Owners of desktop 3D printers need a stronger filament extruder, sold as an upgrade kit. Their present feeders slip or grind the plastic when the nozzle resists, and are awkward to load. The extruder stands on the printer's frame and pushes filament through a long tube to the hot end. It reverses thousands of times in a print. The user opens it with one hand, pushes new filament in and lets go. The grip must suit soft and hard plastics. The parts squeezed to open it are to be bright red, and the colour must not rub off.

The frame is an upright plate. It takes M4 screws in two columns 55 mm apart, three to a column at 15 mm pitch. Its top edge is 10 mm above the upper row, and the tube to the hot end leaves backwards over that edge. The printer's driver runs a two-phase, 1.8° stepper motor from 24 V at up to 1.5 A a phase. Its cable ends in a six-way JST PH plug.

The maker has a general light-engineering shop and regular suppliers for casting, pressing, moulding, machining, gear cutting, sintering, cold forming, wire forming, heat treatment, grinding, plating and painting. It buys standard hardware from catalogues.

| Item | Target or limit |
|---|---|
| Yearly volume | 30,000 |
| Filament; tube on both sides | 1.75 mm; PTFE, 4 mm outside, 2 mm bore |
| Push on the filament | 75 N or more |
| Feed per full motor step | 0.15 mm or less |
| Grip on the filament | adjustable at least from 70 to 95 N |
| Opening for loading | clears the filament by 1 mm or more at every grip setting |
| Thumb force, lightest setting | 40 N or less to the end of travel |
| Filament unguided after the grip | 2 mm or less on all sides |
| Size with motor, along tube × across × high | 85 × 75 × 80 mm |
| Mass with motor | 450 g or less |
| Surrounding air | up to 50 °C |

# The design

**What 75 N of push asks of the motor**

Push is motor torque divided by wheel radius, and feed per step is the wheel's circumference divided by 200. Both favour a small wheel. A NEMA 17 motor 40 mm long gives 0.45 N·m at 1.5 A and has a 5 mm shaft. The shaft sets the lower limit on wheel size.

I choose a groove 7.2 mm across at its throat. It feeds π × 7.2 = 22.6 mm a turn, or 0.113 mm a step. The ideal push is 450 / 3.6 = 125 N. Under the 0.24 mm serrations, 0.86 mm of steel remains around the shaft.

| Option | At the brief's limits | Result |
|---|---|---|
| 7.2 mm wheel on the motor shaft | 125 N before losses, 0.113 mm a step | chosen |
| 13 mm wheel on the shaft | 450 / 6.5 = 69 N, 0.20 mm a step | fails both |
| Thin motor of about 0.15 N·m, direct | 150 / 3.6 = 42 N | too weak |
| Thin motor with 3:1 gears | enough push, less mass | another shaft, and tooth play between motor and filament at each reversal |
| One driven wheel and a plain roller | all 75 N through one set of serrations | more likely to grind |
| Two driven wheels | about 38 N through each | chosen |
| Idler on a slide, spring straight behind it | 70 N of grip needs 70 N of thumb | over 40 N |
| Idler on a lever | 70 N of grip starts to open at 70 × 14.5 / 50 = 20 N | chosen |

**Two wheels that stay in mesh**

Both wheels carry 17 spur teeth of module 0.5, so they turn 1:1 in opposite directions on 8.5 mm centres. The grooves then stand 1.3 mm apart, and the filament seats into the wheels' serrations, 40 on each. I allow for it to hold the centres 0.2 mm wider. Each gear's teeth are thinned by 0.04 mm. With filament in place, total backlash is about 0.23 mm.

A set screw on the shaft's flat holds the drive gear. The idler runs on two needle cages, with its own bore and a ground 3 mm axle as their races. Two 0.2 mm washers leave it 0.1 mm of end play.

**Opening it under one thumb**

The lever is a bell crank. The spring acts 31 mm from the pivot, the nip 14.5 mm and the thumb's middle 50 mm. The handle ends at 58 mm: if it ended at 50 mm, the thumb's middle would press 42 mm out and need 61 N at the full squeeze, not 51 N. A bought die spring, 20 mm long and 9.8 N/mm, is fitted at 17.55 mm. Filament closes it by another 0.43 mm, so the lightest working grip is 2.88 × 9.8 × 31 / 14.5 = 60 N. The M4 tension screw has 3.25 turns, or 2.28 mm, which raises the grip to about 108 N.

Squeezing swings the lever 11° until the spring closes up. The gap between the grooves goes from 1.3 to 4.3 mm. With the tension screw home, the spring closes up at about 7.5° and the gap is 3.3 mm.

The lever turns on a steel sleeve clamped by an M3 screw into the motor. The sleeve is 0.15 mm longer than the height it fills in the lever, so the screw can be tight while the lever stays free. Its foot holds the lever 0.3 mm off the base.

**Where soft filament can buckle**

The base carries a pointed outlet nose that reaches in between the wheels. It clears the drive wheel by 0.34 mm and the idler by 0.49 mm. Its point is 1.9 mm past the nip. The 2.2 mm bore runs right to the point.

The inlet rides on the lever, so a part squeeze of 4° aims the filament about 0.9 mm towards the idler's side of the outlet. A slanted 2 mm lead-in on that side is meant to catch it. At the full 11° it aims about 3 mm off and misses the lead-in, so the filament has to go in at a part squeeze. That lead-in also removes some side support.

**Stacking everything on the motor**

Bracket, base and lever stack on the motor face, which keeps the width down. The bracket's 2 mm plate takes up the motor's 2 mm pilot. Three M3 × 10 screws and the M3 × 25 pivot screw each reach 4 mm into the motor.

The outlet is 17 mm above the bracket, so its fitting passes about 6 mm over the frame's edge. The tension screw also faces backwards, high enough for a key to pass over the frame.

**Materials and processes at 30,000 a year**

| Piece | Material | Process | What it asks of the shape |
|---|---|---|---|
| Base | 6061-T6, red anodised | mill in two set-ups, drill and tap in a jig | rounded inside corners; nose relieved from below |
| Lever | 6061-T6, red anodised | mill; drill, ream and tap in one box jig | idler slot open to one side |
| Bracket | PA6-GF30, black | injection mould | even walls, 0.5° draft, a slide for the frame face |
| Drive and idler gears | 16MnCr5, case hardened, nickel-plated | turn, cut serrations by indexing, hob, harden, plate, grind bore | room for the hob to run out |
| Idler axle | 16MnCr5, case hardened, nickel-plated | cold head, roll thread, harden, plate, grind | smooth shank, thread at the end only |
| Pivot sleeve | 42CrMo4, blackened | turn from bar | plain steps |
| Spring seat | C10C, blackened | cold head | short blind pocket |
| Collar clip | acetal, blue | injection mould | open C, no undercut |

Die casting would suit the base and lever at a higher volume, but die-casting alloys do not take a bright dyed anodised finish. Wrought aluminium does.

Motor, spring, needle cages, washers, screws and push-in M6 fittings for 4 mm tube are bought.

**Order of assembly**

1. Slide the drive gear onto the shaft, teeth down. Add bracket and base, and drive the three base screws.
2. Line the groove up on filament standing in the outlet, then lock the set screw.
3. Grease the cages and washers into the idler, slide it into the lever and fit the axle, only snug. Fit the spring's locating screw.
4. Stand the sleeve on the base. Lower the lever swung open, so that the idler's teeth pass the nose, and fit the pivot screw.
5. Put the seat in the spring, hook the spring over the locating screw and thumb the seat down the wall. This takes about 21 N.
6. Fit the tension screw, tube fittings and clip.

Set screw, axle and pivot screw get removable threadlocker, because reversing loads would work them loose.

**Check against the brief**

| Target | Verdict |
|---|---|
| 30,000 a year | processes chosen for it; not costed |
| Filament and tube | met: 2.2 mm guide bores, fittings for 4 mm tube |
| Push 75 N | to be tested; estimated 99 N near standstill, 88 N running |
| Feed per step 0.15 mm | met: 0.113 mm |
| Grip 70 to 95 N | met by calculation: 60 to 108 N |
| Opening, 1 mm clear | missed: the clearance reaches 1.5 mm with the screw home, 2.5 mm at the lightest setting, but loading fails at a full squeeze, which aims the filament past the outlet; at 4° the wheels clear it by only 9.55 − 7.2 − 1.75 = 0.6 mm |
| Thumb force 40 N | missed: 28 N at 4°, which opens too little, but 51 N at the full 11°, with the thumb's middle 50 mm from the pivot |
| Unguided filament 2 mm | missed: 1.9 mm above and below, 3.0 and 3.9 mm at the sides; the lead-in closes at 5.2 mm |
| Size | met: 73 × 74 × 69 mm |
| Mass 450 g | met: 275 g motor + about 107 g = 382 g |
| Air at 50 °C | to be tested |
| Thousands of reversals a print | to be tested for tooth wear and the set screw's hold at 0.45 N·m |
| Frame, driver and plug | met: 4.3 mm holes in two columns 55 mm apart, three to a column at 15 mm pitch; 1.5 A motor; six-way PH socket |
| Red that does not rub off | to be tested on the anodised parts |

The base needs a fixed stop that ends the swing at 6°, which the model doesn't have. At the lightest setting the thumb would then need (2.45 + 31 × sin 6°) × 9.8 × 31 / 50 = 35 N, and the wheels would clear the filament by 1.1 mm. How the idler leaves the mesh has to be worked out with it: at 2.7° its teeth run into the drive gear's unless it rolls on its axle, by about 7° to keep them in the middle of the gaps.

At that stop the filament would aim 1.5 mm off, so the edge of a square-cut end would stand 1.5 + 0.9 = 2.4 mm off and strike the nose, because the lead-in's mouth ends at 2.0 mm. Easing the handle to 4° while pushing brings the edge to 0.9 + 0.9 = 1.8 mm off, where the lead-in has yet to prove that it catches, but there the opening is too small. The lead-in or the inlet's aim must therefore change, so that a square-cut end enters at 6°.

The side gaps have no cheap cure: even a nose hollowed to 0.3 mm from both wheels would guide the sides only from √(4.2² − 3.25²) = 2.7 mm. Will the buyer accept the present gaps if the softest filament takes 75 N without buckling?

Other weak spots, still open:

- A softer spring would ease the full squeeze, but needs more length between wall and handle.
- The motor screws clamp through plastic and will lose some preload when warm. The bracket's four screw holes need metal bushes to carry the clamp.
- The set screw has fewer than three turns of thread in the gear's 1.4 mm wall. It is meant to be set once.
- Overtightening the axle closes the lever's cheeks on the idler, so its tightening torque has to be worked out.
- The grip loads the motor shaft 19 mm beyond its face with up to 108 N, where common NEMA 17 motors allow about 28 N. It needs a motor whose supplier confirms the load and bearing life, or a longer shaft with a second bearing above the drive gear.
- A 150 N squeeze would put 150 × 50 / 31 = 242 N on the spring seat's 0.6 mm flange and may bend it, until the stop takes that load.
- The outlet collar has no clip, so tube play there remains at reversals. A second collar clip has to be added.
- At about twice the volume, milling the base and lever would need another look.

Holding up the release of the model that follows:

- the stop, the idler's way out of mesh and the filament's way into the outlet at 6°, with a loading trial;
- the load on the motor shaft;
- the side gaps at the nose, until the softest filament has been tried at 75 N and the buyer answers.

design.py (build123d, millimetres) builds the pieces and their assembly, and ends with product, the parts list, where each made piece names the folder of its shop programs. Its other words: bodies: what moves as one, the first standing still; joins: how the copies of a body hold; joints: a tree, each at 0 in the pose drawn; after: joints that move first; holds_by: the pair that keeps a setting, or hand, or load; flexible: thin and springy; stops: copies that meet at the end of a range; couples: gears, screws, belts and cables; springs: their two ends; order: each copy with the way it comes from, and how far; show: about six seconds of the product at work; stands: false if it is held, hung or bolted down; mounted: what a wall, door or bench holds; comes_out: pulls right out; bends: pressed aside as the other moves; part_of: the larger machine; yearly: how many are made in a year; spec: the ratings, loads, sizes and flows of such a product; turn: leaves its place by turning.

FILE: design.py
"""Dual-gear Bowden extruder for 1.75 mm filament, on its stepper motor and bracket."""
from math import acos, cos, pi, radians, sin, sqrt, tan

from build123d import *


M3, M4, M6, M3_PITCH, M4_PITCH, M6_PITCH, M3_CLEAR, M4_CLEAR = 3, 4, 6, 0.5, 0.7, 1, 3.4, 4.3
PLAY, EDGE, BREAK = 0.05, 0.3, 0.2

# Motor: NEMA 17 face, and a JST PH socket with the windings on pins 1 and 4, 3 and 6
MOTOR_W, MOTOR_L, CAP_H, CAP_CORNER = 42.3, 40, 9, 4.3
STACK_W, STACK_D, LAMINATIONS, NOTCH_Y, NOTCH_PITCH = 42, 50, 27, -3, 2
BOLT_SQUARE = 31
BOLT_DEPTH, PILOT_D, PILOT_H, JOURNAL_L, FLAT_L = 5, 22, 2, 10, 16
SHAFT_D, SHAFT_L, FLAT_R, FLAT_ANGLE = 5, 22, 2, 60
SOCKET_W, SOCKET_L, SOCKET_H, SOCKET_WALL, SOCKET_BACK, LEDGE_L, LEDGE_H = 16, 6, 5.2, 0.6, 1.5, 4.2, 3.4
PINS, PIN_PITCH, PIN_L, PIN_Z, KEYWAY_W = 6, 2, 3.4, 3.4, 9
BOLT = BOLT_SQUARE / 2

# Bracket: z = 0 is its top face
PLATE_T, BRACKET_W, BRACKET_H, GUSSET_T = 2, 47, 40, 2
BRACKET_FRONT, BRACKET_BACK, FLANGE_T, FLANGE_W, FLANGE_R = 21.3, -24, 2.5, 62.5, 2
MOUNT_SPAN, MOUNT_PITCH, MOUNT_ROWS = 55, 15, 3
DRAFT, GUSSET_R = 0.5, 0.5
FLANGE_FACE = Plane((BRACKET_BACK + FLANGE_T, 0, 0), z_dir=Vector(1, 0).rotate(Axis.Y, DRAFT))

# Gears: z = 0 is the middle of the groove, which feeds 22.6 mm a turn
MODULE, TEETH, PRESSURE_ANGLE, HOB_D = 0.5, 17, 20, 32
BACKLASH = 0.04  # off each gear's teeth; filament opens the centres by 0.2, which adds 0.15
CENTRES, TIP_D, ROOT_D = MODULE * TEETH, MODULE * (TEETH + 2), MODULE * (TEETH - 2.5)
GEAR_D, GEAR_BORE, GEAR_EDGE, DRIVE_TOP, DRIVE_SINK, TEETH_TOP = 7.8, 5, 0.2, 3, 0.4, -6.5
GROOVE_R, THROAT_D, SERRATIONS, SERRATION_H = 2, 7.2, 40, 0.24
GEAR_L, IDLER_TOP, SET_SCREW_Z, SET_SCREW_L = 14, 4, -4.5, 2
IDLER_ANGLE = 86.5
IDLER = Vector(CENTRES, 0).rotate(Axis.Z, IDLER_ANGLE)

# Base: z = 0 is its underside, on the motor's axis
BASE_Z = MOTOR_L + PLATE_T
BASE_W, BASE_R, FLOOR_T = 42, 4, 4
WALL_BACK, WALL_FRONT, WALL_H, WALL_R, SLOPE_L, SLOPE_H = -11, -6, 14, 4.5, 7.3, 4.7
BLOCK_W, BLOCK_H, BLOCK_R, BLOCK_STEP = 13.4, 22.5, 1, 0.2
NOSE_TIP, BEVEL_W, BEVEL_ANGLE = -1.6, 1, 30
FEED_Y, FEED_Z, SPRING_Y, SPRING_Z = 4.4, 17, -BOLT, 9.5
OPENING_D, OPENING_H = PILOT_D + EDGE, 4.2  # passes the NEMA 17 pilot
RELIEF_W, RELIEF_Y, NOSE_Z = 12, 5, 14.5  # milled up through the opening: the spur teeth and the set screw pass under the nose
FEED_D, PORT_DEPTH, PORT_CORE, FUNNEL_L = 2.2, 10, M6 - M6_PITCH, 1.5  # M6 port for a PC4-M6 fitting
RAMP_D, RAMP_X, RAMP_ANGLE = 2, -4.8, 35  # leads the filament in from the idler's side, where the squeezed lever aims it
RAMP = Plane((RAMP_X, FEED_Y, FEED_Z), z_dir=Vector(1, 0).rotate(Axis.Z, RAMP_ANGLE))
SINK_D, SUNK_HEAD_D = 6.9, 6.7  # ISO 10642 M3 head under the lever

# Pivot sleeve: z = 0 is the base's floor
PIVOT_D, SLEEVE_L, SLEEVE_BORE, SLEEVE_EDGE = 5, 15, 3.2, 0.2
FOOT_D, FOOT_H, LIFT, END_PLAY = 8, 1.5, 0.3, 0.15  # the foot carries the lever LIFT above the floor

# Lever: z = 0 is its underside, on the pivot; without filament it leans out by LEAN
LEAN = 3.5
SHUT = -0.4  # empty, it takes up the backlash and stops on the gears' teeth
SWING = 11  # squeezed until the spring closes up, it opens the nip from 1.3 to 4.3
LEVER_Z = FLOOR_T + LIFT
HEAD_H, HANDLE_H, LEVER_L, LEVER_BACK = 19.8, 10.3, 58, 5.3
BROW_X, TIP_X, TIP_Y, HEEL_Y, WAIST_X, WAIST_Y = -3.4, -20.1, -6.2, -22.2, -4, -25.5
HANDLE_IN, HANDLE_OUT, TAPER_FROM, TAPER_TO = -5, 3, -28, -35
BROW_R, TIP_R, HEEL_R, WAIST_R, HANDLE_R, BLEND_R = 5, 2.6, 4.3, 4.5, 3.5, 10
PAD_X, PAD_FROM, INLET_X, INLET_Y = -3, -27.7, 5.7, -11.5
RECESS_D, RECESS_DEPTH, HEAD_BORE = 8, 2.3, 6
SHIM_D, SHIM_T, CAGE_L, CAGE_PLAY = 6, 0.2, 6.8, 0.02  # the needles' play between a G6 bore and an h5 axle
SLOT_D, SLOT_ANGLE, SLOT_CLEAR = 25, 168, 0.4
INLET_FACE_D, PAD_HOLE_DEPTH = 8, 5.6
SLOT_H = GEAR_L + 2 * (SHIM_T + PLAY)
SLOT_Z = FEED_Z + IDLER_TOP - GEAR_L - SHIM_T - PLAY - LEVER_Z
PIVOT = Vector(BOLT, BOLT)
AXLE = IDLER - PIVOT
SLOT_CENTRE = AXLE + Vector((SLOT_D - TIP_D) / 2 - SLOT_CLEAR, 0).rotate(Axis.Z, SLOT_ANGLE)
INLET = Vector(INLET_X, INLET_Y, FEED_Z - LEVER_Z)
PAD = Vector(PAD_X, SPRING_Y - BOLT, SPRING_Z - LEVER_Z)

# Idler axle, an M3 screw with a plain shank: z = 0 is under its head
AXLE_HEAD_D, AXLE_HEAD_H, AXLE_EDGE, AXLE_KEY, AXLE_KEY_DEPTH = 4.8, 2.4, 0.4, 2.5, 1.4
AXLE_D, AXLE_L = 3, 19.7  # 3 h5, the inner race of two K3x5x7 needle cages
AXLE_THREAD_L, RUN_OUT, POINT_L = 2.5, M3_PITCH, 0.3  # screws into the lower cheek
AXLE_BLANK = M3 - 0.65 * M3_PITCH
AXLE_BORE = AXLE_D + PLAY  # the race keeps its standard's size, so the upper cheek gives the play

# Spring and tensioner, at the lightest working setting
SPRING_D, COILS, WIRE_W, WIRE_T, WIRE_R = 9.7, 7.25, 2.1, 1.2, 0.4  # over the paint; JIS B 5012 die spring for a 10 mm hole and a 5 mm rod
SPRING_FREE, SPRING_RATE = 20, 9.8
POST_D, LOCATOR_D, LOCATOR_PITCH, LOCATOR_L = 5, 2.5, 0.45, 4
SEAT_D, SEAT_T, SEAT_L, SEAT_BORE, SEAT_EDGE, SEAT_SINK = 9, 0.6, 3.6, 4.1, 0.6, 0.3
TENSION_L, TENSION_TURNS = 10, 3.25
SEAT_TURNS = 0.5  # the seat stands off the wall, so the spring loads the screw's thread and locks it
SEAT_X = WALL_FRONT + SEAT_TURNS * M4_PITCH
SPRING_X = SEAT_X + SEAT_T
SPRING_L = BOLT + PAD_X - SPRING_X
TENSION_X = WALL_BACK - TENSION_TURNS * M4_PITCH
SEAT_DEPTH = TENSION_X + TENSION_L - SEAT_X

# Tube fittings, PC4-M6 for 4 mm tube: z = 0 is the shoulder
NECK_D, NECK_L, HEX_AF, HEX_D, HEX_L, BARREL_D, BARREL_L, RETAINER_D, FITTING_L = 7, 2.4, 10, 11.3, 7, 9.6, 2, 8.4, 12.1
COLLAR_D, COLLAR_T, COLLAR_NECK, COLLAR_GAP, TUBE_BORE = 10, 1.7, 6, 1.8, 4.1
STUD_L, TUBE_DEPTH, COLLET_L, BARB_D, BARB_L = 7, 15, 3, 6.9, 1
CLIP_D, CLIP_T, TAB_L, TAB_T, TAB_ANGLE = 12.2, 1.6, 2.2, 1.1, 66
CLIP_BORE, CLIP_MOUTH, JAW_X, LEAD_IN = 6.2, 5.5, -1.9, 30

UP = (Align.CENTER, Align.CENTER, Align.MIN)
DOWN = (Align.CENTER, Align.CENTER, Align.MAX)
FRONT = (Align.CENTER, Align.MAX, Align.MIN)


def facing(way, *origin):
    """A plane that looks along +x or -x; its own x points up."""
    return Plane(origin, x_dir=(0, 0, 1), z_dir=(way, 0, 0))


def leaning(corners):
    """Corners (x, y, radius), turned about the pivot as the lever leans."""
    return [(*tuple(Vector(x, y).rotate(Axis.Z, LEAN))[:2], r) for x, y, r in corners]


def rounded(corners):
    """The face within the corners (x, y, radius)."""
    with BuildSketch(mode=Mode.PRIVATE) as plan:
        Polygon(*[(x, y) for x, y, _ in corners], align=None)
        for x, y, r in corners:
            if r:
                fillet(plan.vertices().sort_by_distance((x, y, 0))[0], r)
    return plan.face()


# Outlines of the base and the lever from above, and of the base's wall from the outlet
SIDE, BLOCK_NEAR, BLOCK_FAR, NOSE_L = BASE_W / 2, FEED_Y - BLOCK_W / 2, FEED_Y + BLOCK_W / 2, NOSE_TIP - WALL_FRONT
STEP_NEAR, STEP_FAR = BLOCK_NEAR - BLOCK_STEP, BLOCK_FAR + BLOCK_STEP
FLOOR_PLAN = RectangleRounded(BASE_W, BASE_W, BASE_R).face()
WALL_CORNERS = [
    (WALL_BACK, SIDE, 0), (WALL_BACK, STEP_FAR, WALL_R), (-SIDE, STEP_FAR, BLOCK_R),
    (-SIDE, STEP_NEAR, BLOCK_R), (WALL_BACK, STEP_NEAR, WALL_R), (WALL_BACK, -SIDE, 0), (WALL_FRONT, -SIDE, 0),
    (WALL_FRONT, FEED_Y - NOSE_L, WALL_R), (NOSE_TIP, FEED_Y, 0), (WALL_FRONT, FEED_Y + NOSE_L, WALL_R), (WALL_FRONT, SIDE, 0)]
WALL_PLAN = rounded(WALL_CORNERS)
WALL_END = rounded([
    (SIDE, 0, 0), (SIDE, WALL_H - SLOPE_H, 0), (SIDE - SLOPE_L, WALL_H, 0), (BLOCK_FAR, WALL_H, BLOCK_R), (BLOCK_FAR, BLOCK_H, BLOCK_R),
    (BLOCK_NEAR, BLOCK_H, BLOCK_R), (BLOCK_NEAR, WALL_H, BLOCK_R), (SLOPE_L - SIDE, WALL_H, 0), (-SIDE, WALL_H - SLOPE_H, 0), (-SIDE, 0, 0)])
BROW = [(LEVER_BACK, LEVER_BACK, BROW_R), (BROW_X, LEVER_BACK, BROW_R), (TIP_X, TIP_Y, TIP_R)]
CROOK_Y = TIP_Y + (HEEL_Y - TIP_Y) * (WAIST_X - TIP_X) / (LEVER_BACK - TIP_X)
THUMB_SIDE = [(HANDLE_OUT, -LEVER_L, HANDLE_R), (HANDLE_OUT, TAPER_TO, BLEND_R), (LEVER_BACK, TAPER_FROM, BLEND_R)]
HEAD_PLAN = rounded(leaning([*BROW, (LEVER_BACK, HEEL_Y, HEEL_R)]))
LEVER_PLAN = rounded([
    *leaning([*BROW, (WAIST_X, CROOK_Y, WAIST_R), (WAIST_X, WAIST_Y, WAIST_R)]),
    (PAD_X, PAD_FROM, WAIST_R), (PAD_X, TAPER_TO, BLEND_R),  # the pad stands square to the spring
    *leaning([(HANDLE_IN, -LEVER_L, HANDLE_R), *THUMB_SIDE])])


def port():
    """A fitting's thread, which funnels into the filament bore."""
    with BuildPart(mode=Mode.PRIVATE) as hole:
        Cylinder(M6 / 2, PORT_DEPTH, align=DOWN)
        Cylinder(FEED_D / 2, SIDE, align=DOWN)
        with Locations((0, 0, -PORT_DEPTH)):
            Cone(0, PORT_CORE / 2, FUNNEL_L, align=DOWN)
    return hole.part


def make_base():
    with BuildPart() as base:
        extrude(WALL_PLAN, BLOCK_H)
        front = base.edges().group_by(Axis.Z)[-1].filter_by_position(Axis.X, WALL_FRONT - PLAY, 0)
        chamfer(front, BEVEL_W, BEVEL_W / tan(radians(BEVEL_ANGLE)), reference=base.faces().sort_by(Axis.Z)[-1])
        extrude(Plane.YZ * WALL_END, BASE_W, both=True, mode=Mode.INTERSECT)
        with BuildPart() as floor:
            extrude(FLOOR_PLAN, FLOOR_T)
            chamfer(floor.edges().group_by(Axis.Z)[-1], BREAK)
        Hole(OPENING_D / 2, OPENING_H)
        with BuildSketch(), Locations((0, RELIEF_Y / 2)):
            SlotCenterToCenter(RELIEF_Y, RELIEF_W, rotation=90)
        extrude(amount=NOSE_Z, mode=Mode.SUBTRACT)
        with GridLocations(BOLT_SQUARE, BOLT_SQUARE, 2, 2):  # NEMA 17
            Hole(M3_CLEAR / 2)
        with Locations((BOLT, -BOLT, FLOOR_T)):
            CounterSinkHole(M3_CLEAR / 2, SINK_D / 2, counter_sink_angle=90)
        with Locations(facing(-1, -SIDE, FEED_Y, FEED_Z)):
            add(port(), mode=Mode.SUBTRACT)
        with Locations(RAMP):
            Cylinder(RAMP_D / 2, NOSE_L, align=UP, mode=Mode.SUBTRACT)
        with Locations(facing(-1, WALL_BACK, SPRING_Y, SPRING_Z)):
            Hole(M4 / 2)
    return base.part


def make_lever():
    with BuildPart() as lever:
        extrude(LEVER_PLAN, HANDLE_H)
        chamfer(lever.edges().group_by(Axis.Z)[-1], BREAK)
        extrude(HEAD_PLAN, HEAD_H)
        with Locations((0, 0, HEAD_H)):
            CounterBoreHole(PIVOT_D / 2, HEAD_BORE / 2, LIFT + HEAD_H - SLEEVE_L + END_PLAY)
            Hole(RECESS_D / 2, RECESS_DEPTH)
        chamfer(lever.edges().group_by(Axis.Z)[-1], BREAK)
        Hole(FOOT_D / 2 + EDGE, FOOT_H - LIFT)
        with Locations((SLOT_CENTRE.X, SLOT_CENTRE.Y, SLOT_Z)):
            Cylinder(SLOT_D / 2, SLOT_H, align=UP, mode=Mode.SUBTRACT)
        with Locations((AXLE.X, AXLE.Y, HEAD_H)):  # reamed in the upper cheek, tapped in the lower
            CounterBoreHole(M3 / 2, AXLE_BORE / 2, SLOT_H)
        with Locations(facing(1, *INLET)):  # leads the filament square through the nip to the outlet
            Cylinder(INLET_FACE_D / 2, NECK_L, align=UP, mode=Mode.SUBTRACT)
            add(port(), mode=Mode.SUBTRACT)
        with Locations(facing(-1, *PAD)):
            Hole(LOCATOR_D / 2, PAD_HOLE_DEPTH)
    return lever.part


def make_bracket():
    half, taper = BRACKET_W / 2, tan(radians(DRAFT)) * BRACKET_H
    with BuildPart() as bracket:
        with BuildSketch(Plane.YZ.offset(BRACKET_BACK)):  # plate and gussets
            Polygon((0, 0), (0, -PLATE_T), (half - GUSSET_T, -PLATE_T), (half - GUSSET_T + taper, -BRACKET_H), (half - taper, -BRACKET_H), (half, 0), align=None)
            mirror(about=Plane.YZ)
        extrude(amount=BRACKET_FRONT - BRACKET_BACK)
        with BuildPart():  # the two flanges are one wall behind the motor
            with BuildSketch(Plane.YZ.offset(BRACKET_BACK)), Locations((0, -BRACKET_H / 2)):
                RectangleRounded(FLANGE_W, BRACKET_H, FLANGE_R)
                with GridLocations(MOUNT_SPAN, MOUNT_PITCH, 2, MOUNT_ROWS):
                    Circle(M4_CLEAR / 2, mode=Mode.SUBTRACT)
            extrude(amount=FLANGE_T)
            split(bisect_by=FLANGE_FACE, keep=Keep.BOTTOM)
        upright = bracket.edges().filter_by(lambda e: e.bounding_box().size.Z > BRACKET_H / 2)
        fillet(upright.filter_by_position(Axis.Y, -half, half).filter_by_position(Axis.X, BRACKET_BACK, 0), GUSSET_R)
        with BuildSketch(Plane.XZ):
            Polygon((FLANGE_FACE.origin.X + GUSSET_R, -BRACKET_H), (BRACKET_FRONT, -BRACKET_H), (BRACKET_FRONT, -PLATE_T), align=None)
        extrude(amount=BRACKET_W, both=True, mode=Mode.SUBTRACT)
        Hole(OPENING_D / 2)
        with GridLocations(BOLT_SQUARE, BOLT_SQUARE, 2, 2):  # NEMA 17
            Hole(M3_CLEAR / 2)
    return bracket.part


def tooth_gap():
    """The gap between two involute teeth, on +x, with the hob's run-out up the gear's body."""
    def involute(a):
        return tan(a) - a

    def flank(r):
        angle = (pi * MODULE / 2 + BACKLASH) / CENTRES - involute(radians(PRESSURE_ANGLE)) + involute(acos(min(1, base_r / r)))
        return r * cos(angle), r * sin(angle)

    base_r, out_r = CENTRES / 2 * cos(radians(PRESSURE_ANGLE)), TIP_D / 2 + 2 * PLAY
    with BuildPart(mode=Mode.PRIVATE) as gap:
        with BuildSketch(Plane.XY.offset(TEETH_TOP)) as profile:
            with BuildLine():
                Polyline((flank(ROOT_D / 2)[0], 0), flank(ROOT_D / 2), flank(base_r))
                Spline([flank(base_r + (out_r - base_r) * k / 5) for k in range(6)])
                Line(flank(out_r), (flank(out_r)[0], 0))
                mirror(about=Plane.XZ)
            make_face()
        extrude(amount=GEAR_L, dir=(0, 0, -1))
        revolve(profile.sketch.faces(), Axis(((ROOT_D + HOB_D) / 2, 0, TEETH_TOP), (0, 1, 0)), 30)
    return gap.part


def serration():
    """A vee that follows the groove's arc, about that arc's centre."""
    half = SERRATION_H + PLAY
    with BuildPart(mode=Mode.PRIVATE) as vee:
        with BuildSketch(Plane.XY.rotated((0, 125, 0))):
            Polygon((GROOVE_R + SERRATION_H, 0), (GROOVE_R - PLAY, half), (GROOVE_R - PLAY, -half), align=None)
        revolve(axis=Axis.Y, revolution_arc=110)
    return vee.part


def gear(top):
    """Spur teeth below, a serrated filament groove above."""
    with BuildPart() as wheel:
        with Locations((0, 0, top - GEAR_L)):
            Cylinder(GEAR_D / 2, GEAR_L, align=UP)
            Cylinder(TIP_D / 2, TEETH_TOP - top + GEAR_L, align=UP)
        Hole(GEAR_BORE / 2)
        levels = wheel.edges().filter_by(GeomType.CIRCLE).group_by(Axis.Z)
        chamfer(levels[0] + levels[-1], GEAR_EDGE)
        Torus(THROAT_D / 2 + GROOVE_R, GROOVE_R, mode=Mode.SUBTRACT)
        with PolarLocations(0, TEETH, 180 / TEETH):
            add(tooth_gap(), mode=Mode.SUBTRACT)
        with PolarLocations(THROAT_D / 2 + GROOVE_R, SERRATIONS, 180 / SERRATIONS):
            add(serration(), mode=Mode.SUBTRACT)
    return wheel.part


def make_idler_gear():
    return gear(IDLER_TOP)


def make_drive_gear():
    with BuildPart() as drive:
        add(gear(DRIVE_TOP))
        with Locations((0, 0, DRIVE_TOP)):
            CounterSinkHole(GEAR_BORE / 2, GEAR_BORE / 2 + DRIVE_SINK, counter_sink_angle=90)
        with Locations(facing(1, 0, 0, SET_SCREW_Z)):
            Cylinder(M3 / 2, GEAR_D, align=UP, mode=Mode.SUBTRACT)
    return drive.part


def key_socket(across, z, depth):
    with BuildPart(mode=Mode.PRIVATE) as socket:
        with BuildSketch(Plane.XY.offset(z)):
            RegularPolygon(across / 2, 6, major_radius=False)
        extrude(amount=-depth)
        with Locations((0, 0, z)):
            Cone(0, 0.6 * across, 0.5 * across, align=DOWN)
    return socket.part


def make_idler_axle():
    with BuildPart() as axle:
        Cylinder(AXLE_HEAD_D / 2, AXLE_HEAD_H, align=UP)
        fillet(axle.edges().sort_by(Axis.Z)[-1], AXLE_EDGE)
        add(key_socket(AXLE_KEY, AXLE_HEAD_H, AXLE_KEY_DEPTH), mode=Mode.SUBTRACT)
        Cylinder(AXLE_D / 2, AXLE_L - AXLE_THREAD_L - RUN_OUT, align=DOWN)
        with Locations((0, 0, -AXLE_L)):
            Cylinder(AXLE_BLANK / 2, AXLE_L, align=UP)
            Cylinder(M3 / 2, AXLE_THREAD_L, align=UP)
        chamfer(axle.edges().sort_by(Axis.Z)[0], POINT_L)
    return axle.part


def ring(outer, inner, length):
    with BuildPart() as tube:
        Cylinder(outer / 2, length, align=UP)
        Hole(inner / 2)
    return tube.part

def make_spring():
    """Right-hand coils of flattened wire, as fitted; the closed turn at each end is ground square."""
    radius, closed, z, angle = (SPRING_D - WIRE_W) / 2, WIRE_T + PLAY, -WIRE_T / 4, 0
    with BuildPart() as spring:
        for turns, rise in ((1, closed), (COILS, SPRING_L - 2 * (z + closed)), (1, closed)):
            with BuildLine(mode=Mode.PRIVATE):
                coil = Helix(rise / turns, rise, radius, center=(0, 0, z)).rotate(Axis.Z, angle)
            with BuildSketch(Plane.XZ.rotated((0, 0, angle))), Locations((radius, z)):
                RectangleRounded(WIRE_W, WIRE_T, WIRE_R)
            sweep(path=coil, is_frenet=True)
            z, angle = z + rise, angle + 360 * turns
        split(bisect_by=Plane.XY)
        split(bisect_by=Plane.XY.offset(SPRING_L), keep=Keep.BOTTOM)
    return spring.part


def make_needle_cage():
    return ring(GEAR_BORE, AXLE_D + CAGE_PLAY, CAGE_L)


def make_thrust_washer():
    return ring(SHIM_D, AXLE_BORE, SHIM_T)


def make_pivot_sleeve():
    """It stands on the base's floor, and is longer than its bore, so that the lever stays free under the tight screw."""
    with BuildPart() as sleeve:
        Cylinder(FOOT_D / 2, FOOT_H, align=UP)
        Cylinder((PIVOT_D - PLAY) / 2, SLEEVE_L, align=UP)
        Hole(SLEEVE_BORE / 2)
        rims = sleeve.edges().filter_by(GeomType.CIRCLE).group_by(Axis.Z)
        chamfer(rims[0] + rims[-1], SLEEVE_EDGE)
    return sleeve.part

def make_spring_seat():
    """It sits in the spring's end and rides on the tension screw's tip, which its countersink leads in."""
    with BuildPart() as seat:
        Cylinder(POST_D / 2, SEAT_L, align=UP)
        chamfer(seat.edges().sort_by(Axis.Z)[-1], SEAT_EDGE)
        Cylinder(SEAT_D / 2, SEAT_T, align=UP)
        with Locations(Plane.YX):
            CounterSinkHole(SEAT_BORE / 2, SEAT_BORE / 2 + SEAT_SINK, SEAT_DEPTH, counter_sink_angle=90)
    return seat.part


def make_collar_clip():
    """A C that snaps round the collar's neck and holds the collar out; its tab lies over the fitting's barrel."""
    with BuildPart() as clip:
        with BuildSketch() as plan:
            Circle(CLIP_D / 2)
            Circle(CLIP_BORE / 2, mode=Mode.SUBTRACT)
            Rectangle(CLIP_D, CLIP_MOUTH, align=(Align.MAX, Align.CENTER), mode=Mode.SUBTRACT)
            with Locations((JAW_X - CLIP_D / 2, 0)):
                Trapezoid(CLIP_MOUTH + 2 * CLIP_D * tan(radians(LEAD_IN)), CLIP_D, 90 - LEAD_IN, rotation=-90, mode=Mode.SUBTRACT)
            fillet(plan.vertices().group_by(Axis.X)[0], 0.5)
        extrude(amount=CLIP_T)
        with BuildSketch(Plane.XZ.rotated((0, 0, -TAB_ANGLE / 2))), Locations(((CLIP_D - TAB_T) / 2, -TAB_L / 2)):
            Trapezoid(TAB_T, TAB_L, 90 - 2 * DRAFT, rotation=180)
        revolve(revolution_arc=TAB_ANGLE)
    return clip.part


def make_motor():
    stack_h = MOTOR_L - 2 * CAP_H
    with BuildPart() as motor:
        with BuildSketch(Plane.XY.offset(CAP_H)):
            Rectangle(STACK_W, STACK_W)
            Circle(STACK_D / 2, mode=Mode.INTERSECT)
        extrude(amount=stack_h)
        with BuildSketch(Plane.XZ), Locations((STACK_D / 2, MOTOR_L / 2)), GridLocations(0, stack_h / LAMINATIONS, 1, LAMINATIONS - 1):
            Rectangle(0.2, 0.15)  # seams between the laminations
        revolve(mode=Mode.SUBTRACT)
        with PolarLocations(STACK_W / 2, 4), Locations([(0, NOTCH_Y, CAP_H + z) for z in range(NOTCH_PITCH, stack_h, NOTCH_PITCH)]):
            Box(0.4, 0.8, 0.5, mode=Mode.SUBTRACT)  # stacking notches
        with BuildSketch(Plane.XY, Plane.XY.offset(MOTOR_L - CAP_H)) as cap:
            Rectangle(MOTOR_W, MOTOR_W)
            chamfer(cap.vertices(), CAP_CORNER)
            fillet(cap.vertices(), 1)
        extrude(amount=CAP_H)
        with Locations((0, -MOTOR_W / 2)):
            Box(SOCKET_W, LEDGE_L, LEDGE_H, align=FRONT)
        with Locations((0, 0, MOTOR_L)):
            Cylinder(PILOT_D / 2, PILOT_H, align=UP)
            Hole((SHAFT_D + PLAY) / 2, JOURNAL_L)
            with GridLocations(BOLT_SQUARE, BOLT_SQUARE, 2, 2):
                Hole(M3 / 2, BOLT_DEPTH)
    return motor.part


def make_motor_shaft():
    with BuildPart() as shaft, Locations((0, 0, SHAFT_L)):
        Cylinder((SHAFT_D - 0.01) / 2, SHAFT_L + JOURNAL_L, align=DOWN)
        chamfer(shaft.edges().sort_by(Axis.Z)[-1], GEAR_EDGE)
        with PolarLocations(FLAT_R + SHAFT_D / 2, 1, FLAT_ANGLE):
            Box(SHAFT_D, SHAFT_D, FLAT_L, align=DOWN, mode=Mode.SUBTRACT)
    return shaft.part


def make_motor_socket():
    with BuildPart() as socket:
        Box(SOCKET_W, SOCKET_L, SOCKET_H, align=FRONT)
        with Locations((0, -SOCKET_BACK, SOCKET_WALL)):
            Box(SOCKET_W - 2 * SOCKET_WALL, SOCKET_L, SOCKET_H - 2 * SOCKET_WALL, align=FRONT, mode=Mode.SUBTRACT)
            Box(KEYWAY_W, SOCKET_L, SOCKET_H, align=FRONT, mode=Mode.SUBTRACT)  # keyway for the plug
            with GridLocations(PINS * PIN_PITCH, 0, 2, 1):
                Box(1, 1.8, SOCKET_H, align=FRONT, mode=Mode.SUBTRACT)  # latch windows
    return socket.part


def make_socket_pin():
    with BuildPart() as pin:
        Box(0.5, PIN_L, 0.5, align=FRONT)
        chamfer(pin.edges().group_by(Axis.Y)[0], 0.15)
    return pin.part


def make_tube_fitting():
    with BuildPart() as fitting:
        with Locations((0, 0, NECK_L)):
            Cylinder(HEX_D / 2, HEX_L, align=UP)
        chamfer(fitting.edges().filter_by(GeomType.CIRCLE), 0.6)
        with BuildSketch():
            RegularPolygon(HEX_AF / 2, 6, major_radius=False)
        extrude(amount=FITTING_L, mode=Mode.INTERSECT)
        Cylinder(NECK_D / 2, NECK_L, align=UP)
        Cylinder(M6 / 2, STUD_L, align=DOWN)
        with Locations((0, 0, NECK_L + HEX_L)):
            Cylinder(BARREL_D / 2, BARREL_L, align=UP)
            fillet(fitting.edges().sort_by(Axis.Z)[-1], 0.5)
            Cylinder(RETAINER_D / 2, FITTING_L - NECK_L - HEX_L, align=UP)
        with Locations((0, 0, FITTING_L)):
            Hole(TUBE_BORE / 2, TUBE_DEPTH)
            Hole(COLLAR_NECK / 2 + PLAY, COLLET_L)
            with Locations((0, 0, -COLLET_L)):
                Cylinder(BARB_D / 2 + PLAY, BARB_L + COLLAR_GAP + EDGE, align=DOWN, mode=Mode.SUBTRACT)
        with Locations(Plane.YX.offset(STUD_L)):
            CounterSinkHole(FEED_D / 2, TUBE_BORE / 2)
    return fitting.part


def make_fitting_collar():
    with BuildPart() as collar:
        Cylinder(COLLAR_D / 2, COLLAR_T, align=UP)
        fillet(collar.edges().filter_by(GeomType.CIRCLE), 0.4)
        Cylinder(COLLAR_NECK / 2, COLLAR_GAP + COLLET_L, align=DOWN)
        with Locations((0, 0, -COLLAR_GAP - COLLET_L)):
            Cylinder(BARB_D / 2, BARB_L, align=DOWN)
        Hole(TUBE_BORE / 2)
    return collar.part


def make_screw(kind, d, length, head_d=0, head_h=0, key=2):
    """A hexagon socket screw: "cap", "button", "sunk" or "set"."""
    with BuildPart() as screw:
        Cylinder(d / 2, length, align=DOWN)
        chamfer(screw.edges().sort_by(Axis.Z)[0], 0.12 * d)
        if kind == "cap":
            Cylinder(head_d / 2, head_h, align=UP)
            fillet(screw.edges().sort_by(Axis.Z)[-1], 0.12 * d)
        elif kind == "button":
            with BuildSketch(Plane.XZ):
                with BuildLine():
                    rim = Polyline((0.62 * key, head_h), (0, head_h), (0, 0), (head_d / 2, 0), (head_d / 2, 0.15 * head_h))
                    RadiusArc(rim @ 0, rim @ 1, 0.55 * head_d)
                make_face()
            revolve()
        elif kind == "sunk":
            Cone(d / 2, head_d / 2, (head_d - d) / 2, align=DOWN)
        add(key_socket(key, head_h, 0.65 * key), mode=Mode.SUBTRACT)
    return screw.part


LEVER_AT = PIVOT + (0, 0, BASE_Z + LEVER_Z)
INLET_END = LEVER_AT + INLET + (FITTING_L, 0, 0)
FLOOR_H, FEED_H, SPRING_H = BASE_Z + FLOOR_T, BASE_Z + FEED_Z, BASE_Z + SPRING_Z

if __name__ == "__main__":
    on_lever, on_shaft = Pos(LEVER_AT), Location((0, 0, FEED_H), FLAT_ANGLE)
    in_idler = Pos(IDLER.X, IDLER.Y, FEED_H + IDLER_TOP - GEAR_L / 2)
    in_mesh = 2 * IDLER_ANGLE - FLAT_ANGLE + 180 + 180 / TEETH
    on_ledge = Pos(0, -MOTOR_W / 2, LEDGE_H)
    outlet, inlet = Location(facing(-1, -SIDE, FEED_Y, FEED_H)), on_lever * Location(facing(1, *INLET))
    fitting, collar, pin = make_tube_fitting(), make_fitting_collar(), make_socket_pin()
    cage, washer, base_screw = make_needle_cage(), make_thrust_washer(), make_screw("button", M3, 10, 5.7, 1.65)
    assembly = Compound(children=[
        Location() * make_motor(),  # Motor-1
        Pos(0, 0, MOTOR_L) * make_motor_shaft(),  # Motor shaft-1
        on_ledge * make_motor_socket(),  # Motor socket-1
        *[on_ledge * place * Pos(0, -SOCKET_BACK, PIN_Z) * pin for place in GridLocations(PIN_PITCH, 0, PINS, 1)],  # Socket pin
        Pos(0, 0, BASE_Z) * make_bracket(),  # Bracket-1
        Pos(0, 0, BASE_Z) * make_base(),  # Base-1
        *[Pos(-BOLT, y, FLOOR_H) * base_screw for y in (-BOLT, BOLT)],  # Base screw
        Pos(BOLT, -BOLT, FLOOR_H - (SINK_D - SUNK_HEAD_D) / 2) * make_screw("sunk", M3, 10, SUNK_HEAD_D),  # Countersunk screw-1
        on_shaft * make_drive_gear(),  # Drive gear-1
        on_shaft * Location(facing(1, FLAT_R + SET_SCREW_L, 0, SET_SCREW_Z)) * make_screw("set", M3, SET_SCREW_L, key=1.5),  # Set screw-1
        on_lever * make_lever(),  # Lever-1
        Pos(BOLT, BOLT, FLOOR_H) * make_pivot_sleeve(),  # Pivot sleeve-1
        Pos(BOLT, BOLT, FLOOR_H + SLEEVE_L) * make_screw("cap", M3, 25, 5.5, 3, 2.5),  # Pivot screw-1
        Location((IDLER.X, IDLER.Y, FEED_H), in_mesh) * make_idler_gear(),  # Idler gear-1
        *[in_idler * Pos(0, 0, side * GEAR_L / 4 - CAGE_L / 2) * cage for side in (-1, 1)],  # Needle cage
        *[in_idler * Pos(0, 0, z) * washer for z in (-SLOT_H / 2, SLOT_H / 2 - SHIM_T)],  # Thrust washer
        on_lever * Pos(AXLE.X, AXLE.Y, HEAD_H) * make_idler_axle(),  # Idler axle-1
        on_lever * Location(facing(-1, *PAD)) * make_screw("cap", LOCATOR_D, LOCATOR_L, 4.5, 2.5),  # Locating screw-1
        Location(facing(1, SPRING_X, SPRING_Y, SPRING_H)) * make_spring(),  # Spring-1
        Location(facing(1, SEAT_X, SPRING_Y, SPRING_H)) * make_spring_seat(),  # Spring seat-1
        Location(facing(-1, TENSION_X, SPRING_Y, SPRING_H)) * make_screw("button", M4, TENSION_L, 7.6, 2.2, 2.5),  # Tension screw-1
        *[end * fitting for end in (outlet, inlet * Rot(0, 0, 30))],  # Tube fitting
        *[end * Pos(0, 0, FITTING_L + COLLAR_GAP) * collar for end in (outlet, inlet)],  # Fitting collar
        inlet * Pos(0, 0, FITTING_L + (COLLAR_GAP - CLIP_T) / 2) * make_collar_clip(),  # Collar clip-1
    ])

MOTOR = "NEMA 17 stepper motor 42 x 40, 1.5 A, 0.45 Nm"
FITTING = "push-in tube fitting PC4-M6"
STEEL = "stainless steel"
FEED_FORCE, PINCH, HAND, TORQUE = 99, 100, 150, 0.45
X, Z = [1, 0, 0], [0, 0, 1]
product = {
    "name": "Dual-gear filament extruder",
    "yearly": 30000,
    "part_of": "3D printer",
    "stands": False,
    "mounted": ["Bracket-1"],
    "pieces": {
        "Base": {"folder": "base", "material": "aluminium 6061-T6", "finish": "#d42a3c anodised aluminium"},
        "Lever": {"folder": "lever", "material": "aluminium 6061-T6", "finish": "#d42a3c anodised aluminium",
                  "threads": [{"male": False, "d": M3, "pitch": M3_PITCH, "from": [AXLE.X, AXLE.Y, SLOT_Z], "to": AXLE}]},
        "Bracket": {"folder": "bracket", "material": "PA6-GF30", "finish": "black plastic"},
        "Drive gear": {"folder": "drive_gear", "material": "case-hardening steel 16MnCr5", "finish": "nickel"},
        "Idler gear": {"folder": "idler_gear", "material": "case-hardening steel 16MnCr5", "finish": "nickel"},
        "Idler axle": {"folder": "idler_axle", "material": "case-hardening steel 16MnCr5", "finish": "nickel",
                       "threads": [{"male": True, "d": M3, "pitch": M3_PITCH, "from": [0, 0, AXLE_THREAD_L - AXLE_L], "to": [0, 0, -AXLE_L]}]},
        "Pivot sleeve": {"folder": "pivot_sleeve", "material": "alloy steel 42CrMo4", "finish": "blackened steel"},
        "Spring seat": {"folder": "spring_seat", "material": "cold-heading steel C10C", "finish": "blackened steel"},
        "Collar clip": {"folder": "collar_clip", "material": "acetal (POM)", "finish": "#1e6ef0 plastic", "flexible": True},
        "Motor": {"bought": MOTOR, "finish": "black paint", "material": "steel", "grams": 275,
                  "threads": [{"male": False, "d": M3, "pitch": M3_PITCH, "from": [x, y, MOTOR_L], "to": [x, y, MOTOR_L - BOLT_DEPTH]}
                              for x in (-BOLT, BOLT) for y in (-BOLT, BOLT)]},
        "Motor shaft": {"bought": MOTOR, "finish": STEEL, "material": STEEL},
        "Motor socket": {"bought": MOTOR, "finish": "white plastic", "material": "PA6"},
        "Socket pin": {"bought": MOTOR, "finish": "tin", "material": "brass"},
        "Tube fitting": {"bought": FITTING, "finish": "nickel", "material": "brass",
                         "threads": [{"male": True, "d": M6, "pitch": M6_PITCH, "from": [0, 0, 0], "to": [0, 0, -STUD_L]}]},
        "Fitting collar": {"bought": FITTING, "finish": "black plastic", "material": "acetal (POM)"},
        "Spring": {"bought": f"die spring JIS B 5012, 10 x 5, yellow, free length {SPRING_FREE} mm, {SPRING_RATE} N/mm",
                   "finish": "#f59a1b paint", "material": "spring steel"},
        "Needle cage": {"bought": "needle roller cage K3x5x7", "finish": "steel", "material": "bearing steel 100Cr6"},
        "Thrust washer": {"bought": "shim washer DIN 988 3x6x0.2", "finish": "steel", "material": "steel"},
        "Base screw": {"bought": "ISO7380 M3x10", "finish": STEEL},
        "Countersunk screw": {"bought": "ISO10642 M3x10", "finish": STEEL},
        "Pivot screw": {"bought": "ISO4762 M3x25", "finish": STEEL},
        "Locating screw": {"bought": "ISO4762 M2.5x4", "finish": STEEL},
        "Tension screw": {"bought": "ISO7380 M4x10", "finish": STEEL},
        "Set screw": {"bought": "ISO4026 M3x2", "finish": "blackened steel"},
    },
    "bodies": {
        "frame": ["Motor-1", "Bracket-1", "Base-1"],
        "rotor": ["Motor shaft-1", "Drive gear-1", "Set screw-1"],
        "lever": ["Lever-1", "Idler axle-1", "Thrust washer-1", "Thrust washer-2", "Locating screw-1", "Tube fitting-2"],
        "idler": ["Idler gear-1", "Needle cage-1", "Needle cage-2"],  # the cages roll round at 0.6 of the gear's speed
        "tensioner": ["Tension screw-1", "Spring seat-1"],  # the seat only slides; the screw's tip turns in it
        "outlet collar": ["Fitting collar-1"],
        "inlet collar": ["Fitting collar-2"],
        "clip": ["Collar clip-1"],
    },
    # removable threadlocker on the screws that reversing loads would work loose
    "joins": [["Set screw-1", "Drive gear-1", "glue"], ["Idler axle-1", "Lever-1", "glue"], ["Pivot screw-1", "Motor-1", "glue"]],
    "joints": [
        {"name": "feed", "type": "hinge", "on": "frame", "moves": "rotor", "at": [0, 0, MOTOR_L], "axis": Z},
        {"name": "release", "type": "hinge", "on": "frame", "moves": "lever", "at": LEVER_AT, "axis": [0, 0, -1], "range": [SHUT, SWING]},
        {"name": "idle", "type": "hinge", "on": "lever", "moves": "idler", "at": [IDLER.X, IDLER.Y, FEED_H], "axis": Z},
        # the thread locks itself under the spring; backed off further, the screw leaves the seat on the wall and comes out
        {"name": "tension", "type": "screw", "on": "frame", "moves": "tensioner", "at": [WALL_FRONT, SPRING_Y, SPRING_H], "axis": X,
         "pitch": M4_PITCH, "range": [-360 * SEAT_TURNS, 360 * TENSION_TURNS]},
        {"name": "free outlet", "type": "slide", "on": "frame", "moves": "outlet collar", "at": [-SIDE - FITTING_L, FEED_Y, FEED_H], "axis": X,
         "range": [0, COLLAR_GAP]},
        {"name": "free inlet", "type": "slide", "on": "lever", "moves": "inlet collar", "at": INLET_END, "axis": [-1, 0, 0],
         "range": [0, COLLAR_GAP], "after": {"unclip": CLIP_D}},
        {"name": "unclip", "type": "slide", "on": "inlet collar", "moves": "clip", "at": INLET_END, "axis": Z,
         "range": [0, CLIP_D], "comes_out": True, "holds_by": ["Collar clip-1", "Fitting collar-2"]},
    ],
    "stops": [{"joint": "release", "at": SHUT, "between": ["Idler gear-1", "Drive gear-1"]},
              {"joint": "release", "at": SWING, "between": ["Lever-1", "Spring-1"]},
              {"joint": "tension", "at": -360 * SEAT_TURNS, "between": ["Spring seat-1", "Base-1"]},
              {"joint": "tension", "at": 360 * TENSION_TURNS, "between": ["Tension screw-1", "Base-1"]},
              *[{"joint": joint, "at": end, "between": [f"Fitting collar-{n}", f"Tube fitting-{n}"]}
                for n, joint in ((1, "free outlet"), (2, "free inlet")) for end in (0, COLLAR_GAP)]],
    # in mesh while the lever is let go; squeezing rolls the idler out of mesh
    "couples": [{"follows": "idle", "drive": "feed", "ratio": -1, "between": ["Idler gear-1", "Drive gear-1"]}],
    "bends": [["Collar clip-1", "Fitting collar-2"]],
    "springs": [{"copy": "Spring-1", "from": ["tensioner", [SPRING_X, SPRING_Y, SPRING_H]], "to": ["lever", LEVER_AT + PAD]}],
    "order": [
        {"put": ["Motor-1", "Motor shaft-1", "Motor socket-1", *[f"Socket pin-{n}" for n in range(1, PINS + 1)]]},
        {"put": ["Drive gear-1"], "from": Z, "travel": 20},
        {"put": ["Bracket-1"], "from": Z, "travel": 65},
        {"put": ["Base-1"], "from": Z, "travel": 25},
        {"put": ["Base screw-1", "Base screw-2", "Countersunk screw-1"], "from": Z, "travel": 30},
        {"put": ["Set screw-1"], "from": Vector(X).rotate(Axis.Z, FLAT_ANGLE), "travel": 25},  # tightened with the groove on a filament that stands in the outlet
        {"group": "lever", "steps": [
            {"put": ["Lever-1"]},
            {"group": "idler", "steps": [  # grease holds the cages and washers until the axle is in
                {"put": ["Idler gear-1"]},
                {"put": ["Needle cage-1"], "from": [0, 0, -1], "travel": 10},
                {"put": ["Needle cage-2"], "from": Z, "travel": 10},
                {"put": ["Thrust washer-1"], "from": [0, 0, -1], "travel": 5},
                {"put": ["Thrust washer-2"], "from": Z, "travel": 5}]},
            {"put": ["@idler"], "from": [-1, 0, 0], "travel": 15},
            {"put": ["Idler axle-1"], "from": Z, "travel": 25},  # only snug, so that the cheeks stay apart
            {"put": ["Locating screw-1"], "from": [-1, 0, 0], "travel": 25}]},
        {"put": ["Pivot sleeve-1"], "from": Z, "travel": 25},
        # swung open, so that the idler's teeth pass the nose
        {"put": ["@lever"], "turn": {"at": LEVER_AT, "axis": [0, 0, -1], "angle": SWING}, "from": Z, "travel": 30},
        {"put": ["Pivot screw-1"], "from": Z, "travel": 35},
        {"group": "spring", "steps": [{"put": ["Spring-1"]}, {"put": ["Spring seat-1"], "from": [-1, 0, 0], "travel": 10}]},
        {"put": ["@spring"], "from": Z, "travel": 20},  # tilted over the locating screw's head and thumbed down the wall
        {"put": ["Tension screw-1"], "from": [-1, 0, 0], "travel": 25},
        {"put": ["Tube fitting-1", "Fitting collar-1"], "from": [-1, 0, 0], "travel": 15},
        {"put": ["Tube fitting-2", "Fitting collar-2"], "from": X, "travel": 15},
        {"put": ["Collar clip-1"], "from": Z, "travel": 15},
    ],
    "spec": {
        "size": [73, 74, 69], "grams": 382,
        "volts": 24,  # the supply of the printer's driver, which limits the current to the motor
        "mates": [["Base-1", "NEMA 17"], ["Bracket-1", "NEMA 17"], ["Base-1", "M6"], ["Lever-1", "M6"]],
        "work": [{"drive": "feed", "by": "motor", "out": "idle", "travel": 360, "newtons": FEED_FORCE * THROAT_D / 2, "rated": 1000 * TORQUE}],
        "loads": [{"on": "Tube fitting-1", "newtons": FEED_FORCE, "way": [-1, 0, 0]},
                  {"on": "Idler gear-1", "newtons": PINCH, "way": IDLER.normalized(), "at": [0, FEED_Y, FEED_H]},
                  {"joint": "release", "newtons": HAND}, {"joint": "feed", "newton_metres": TORQUE}],
    },
    "show": [
        {"move": {"release": SWING}, "seconds": 0.8},
        {"move": {"release": 0}, "seconds": 0.6},
        {"move": {"tension": 720}, "seconds": 1.2},
        {"move": {"feed": 720}, "seconds": 3, "steady": True},
        {"move": {"feed": 630}, "seconds": 0.5},
    ],
}
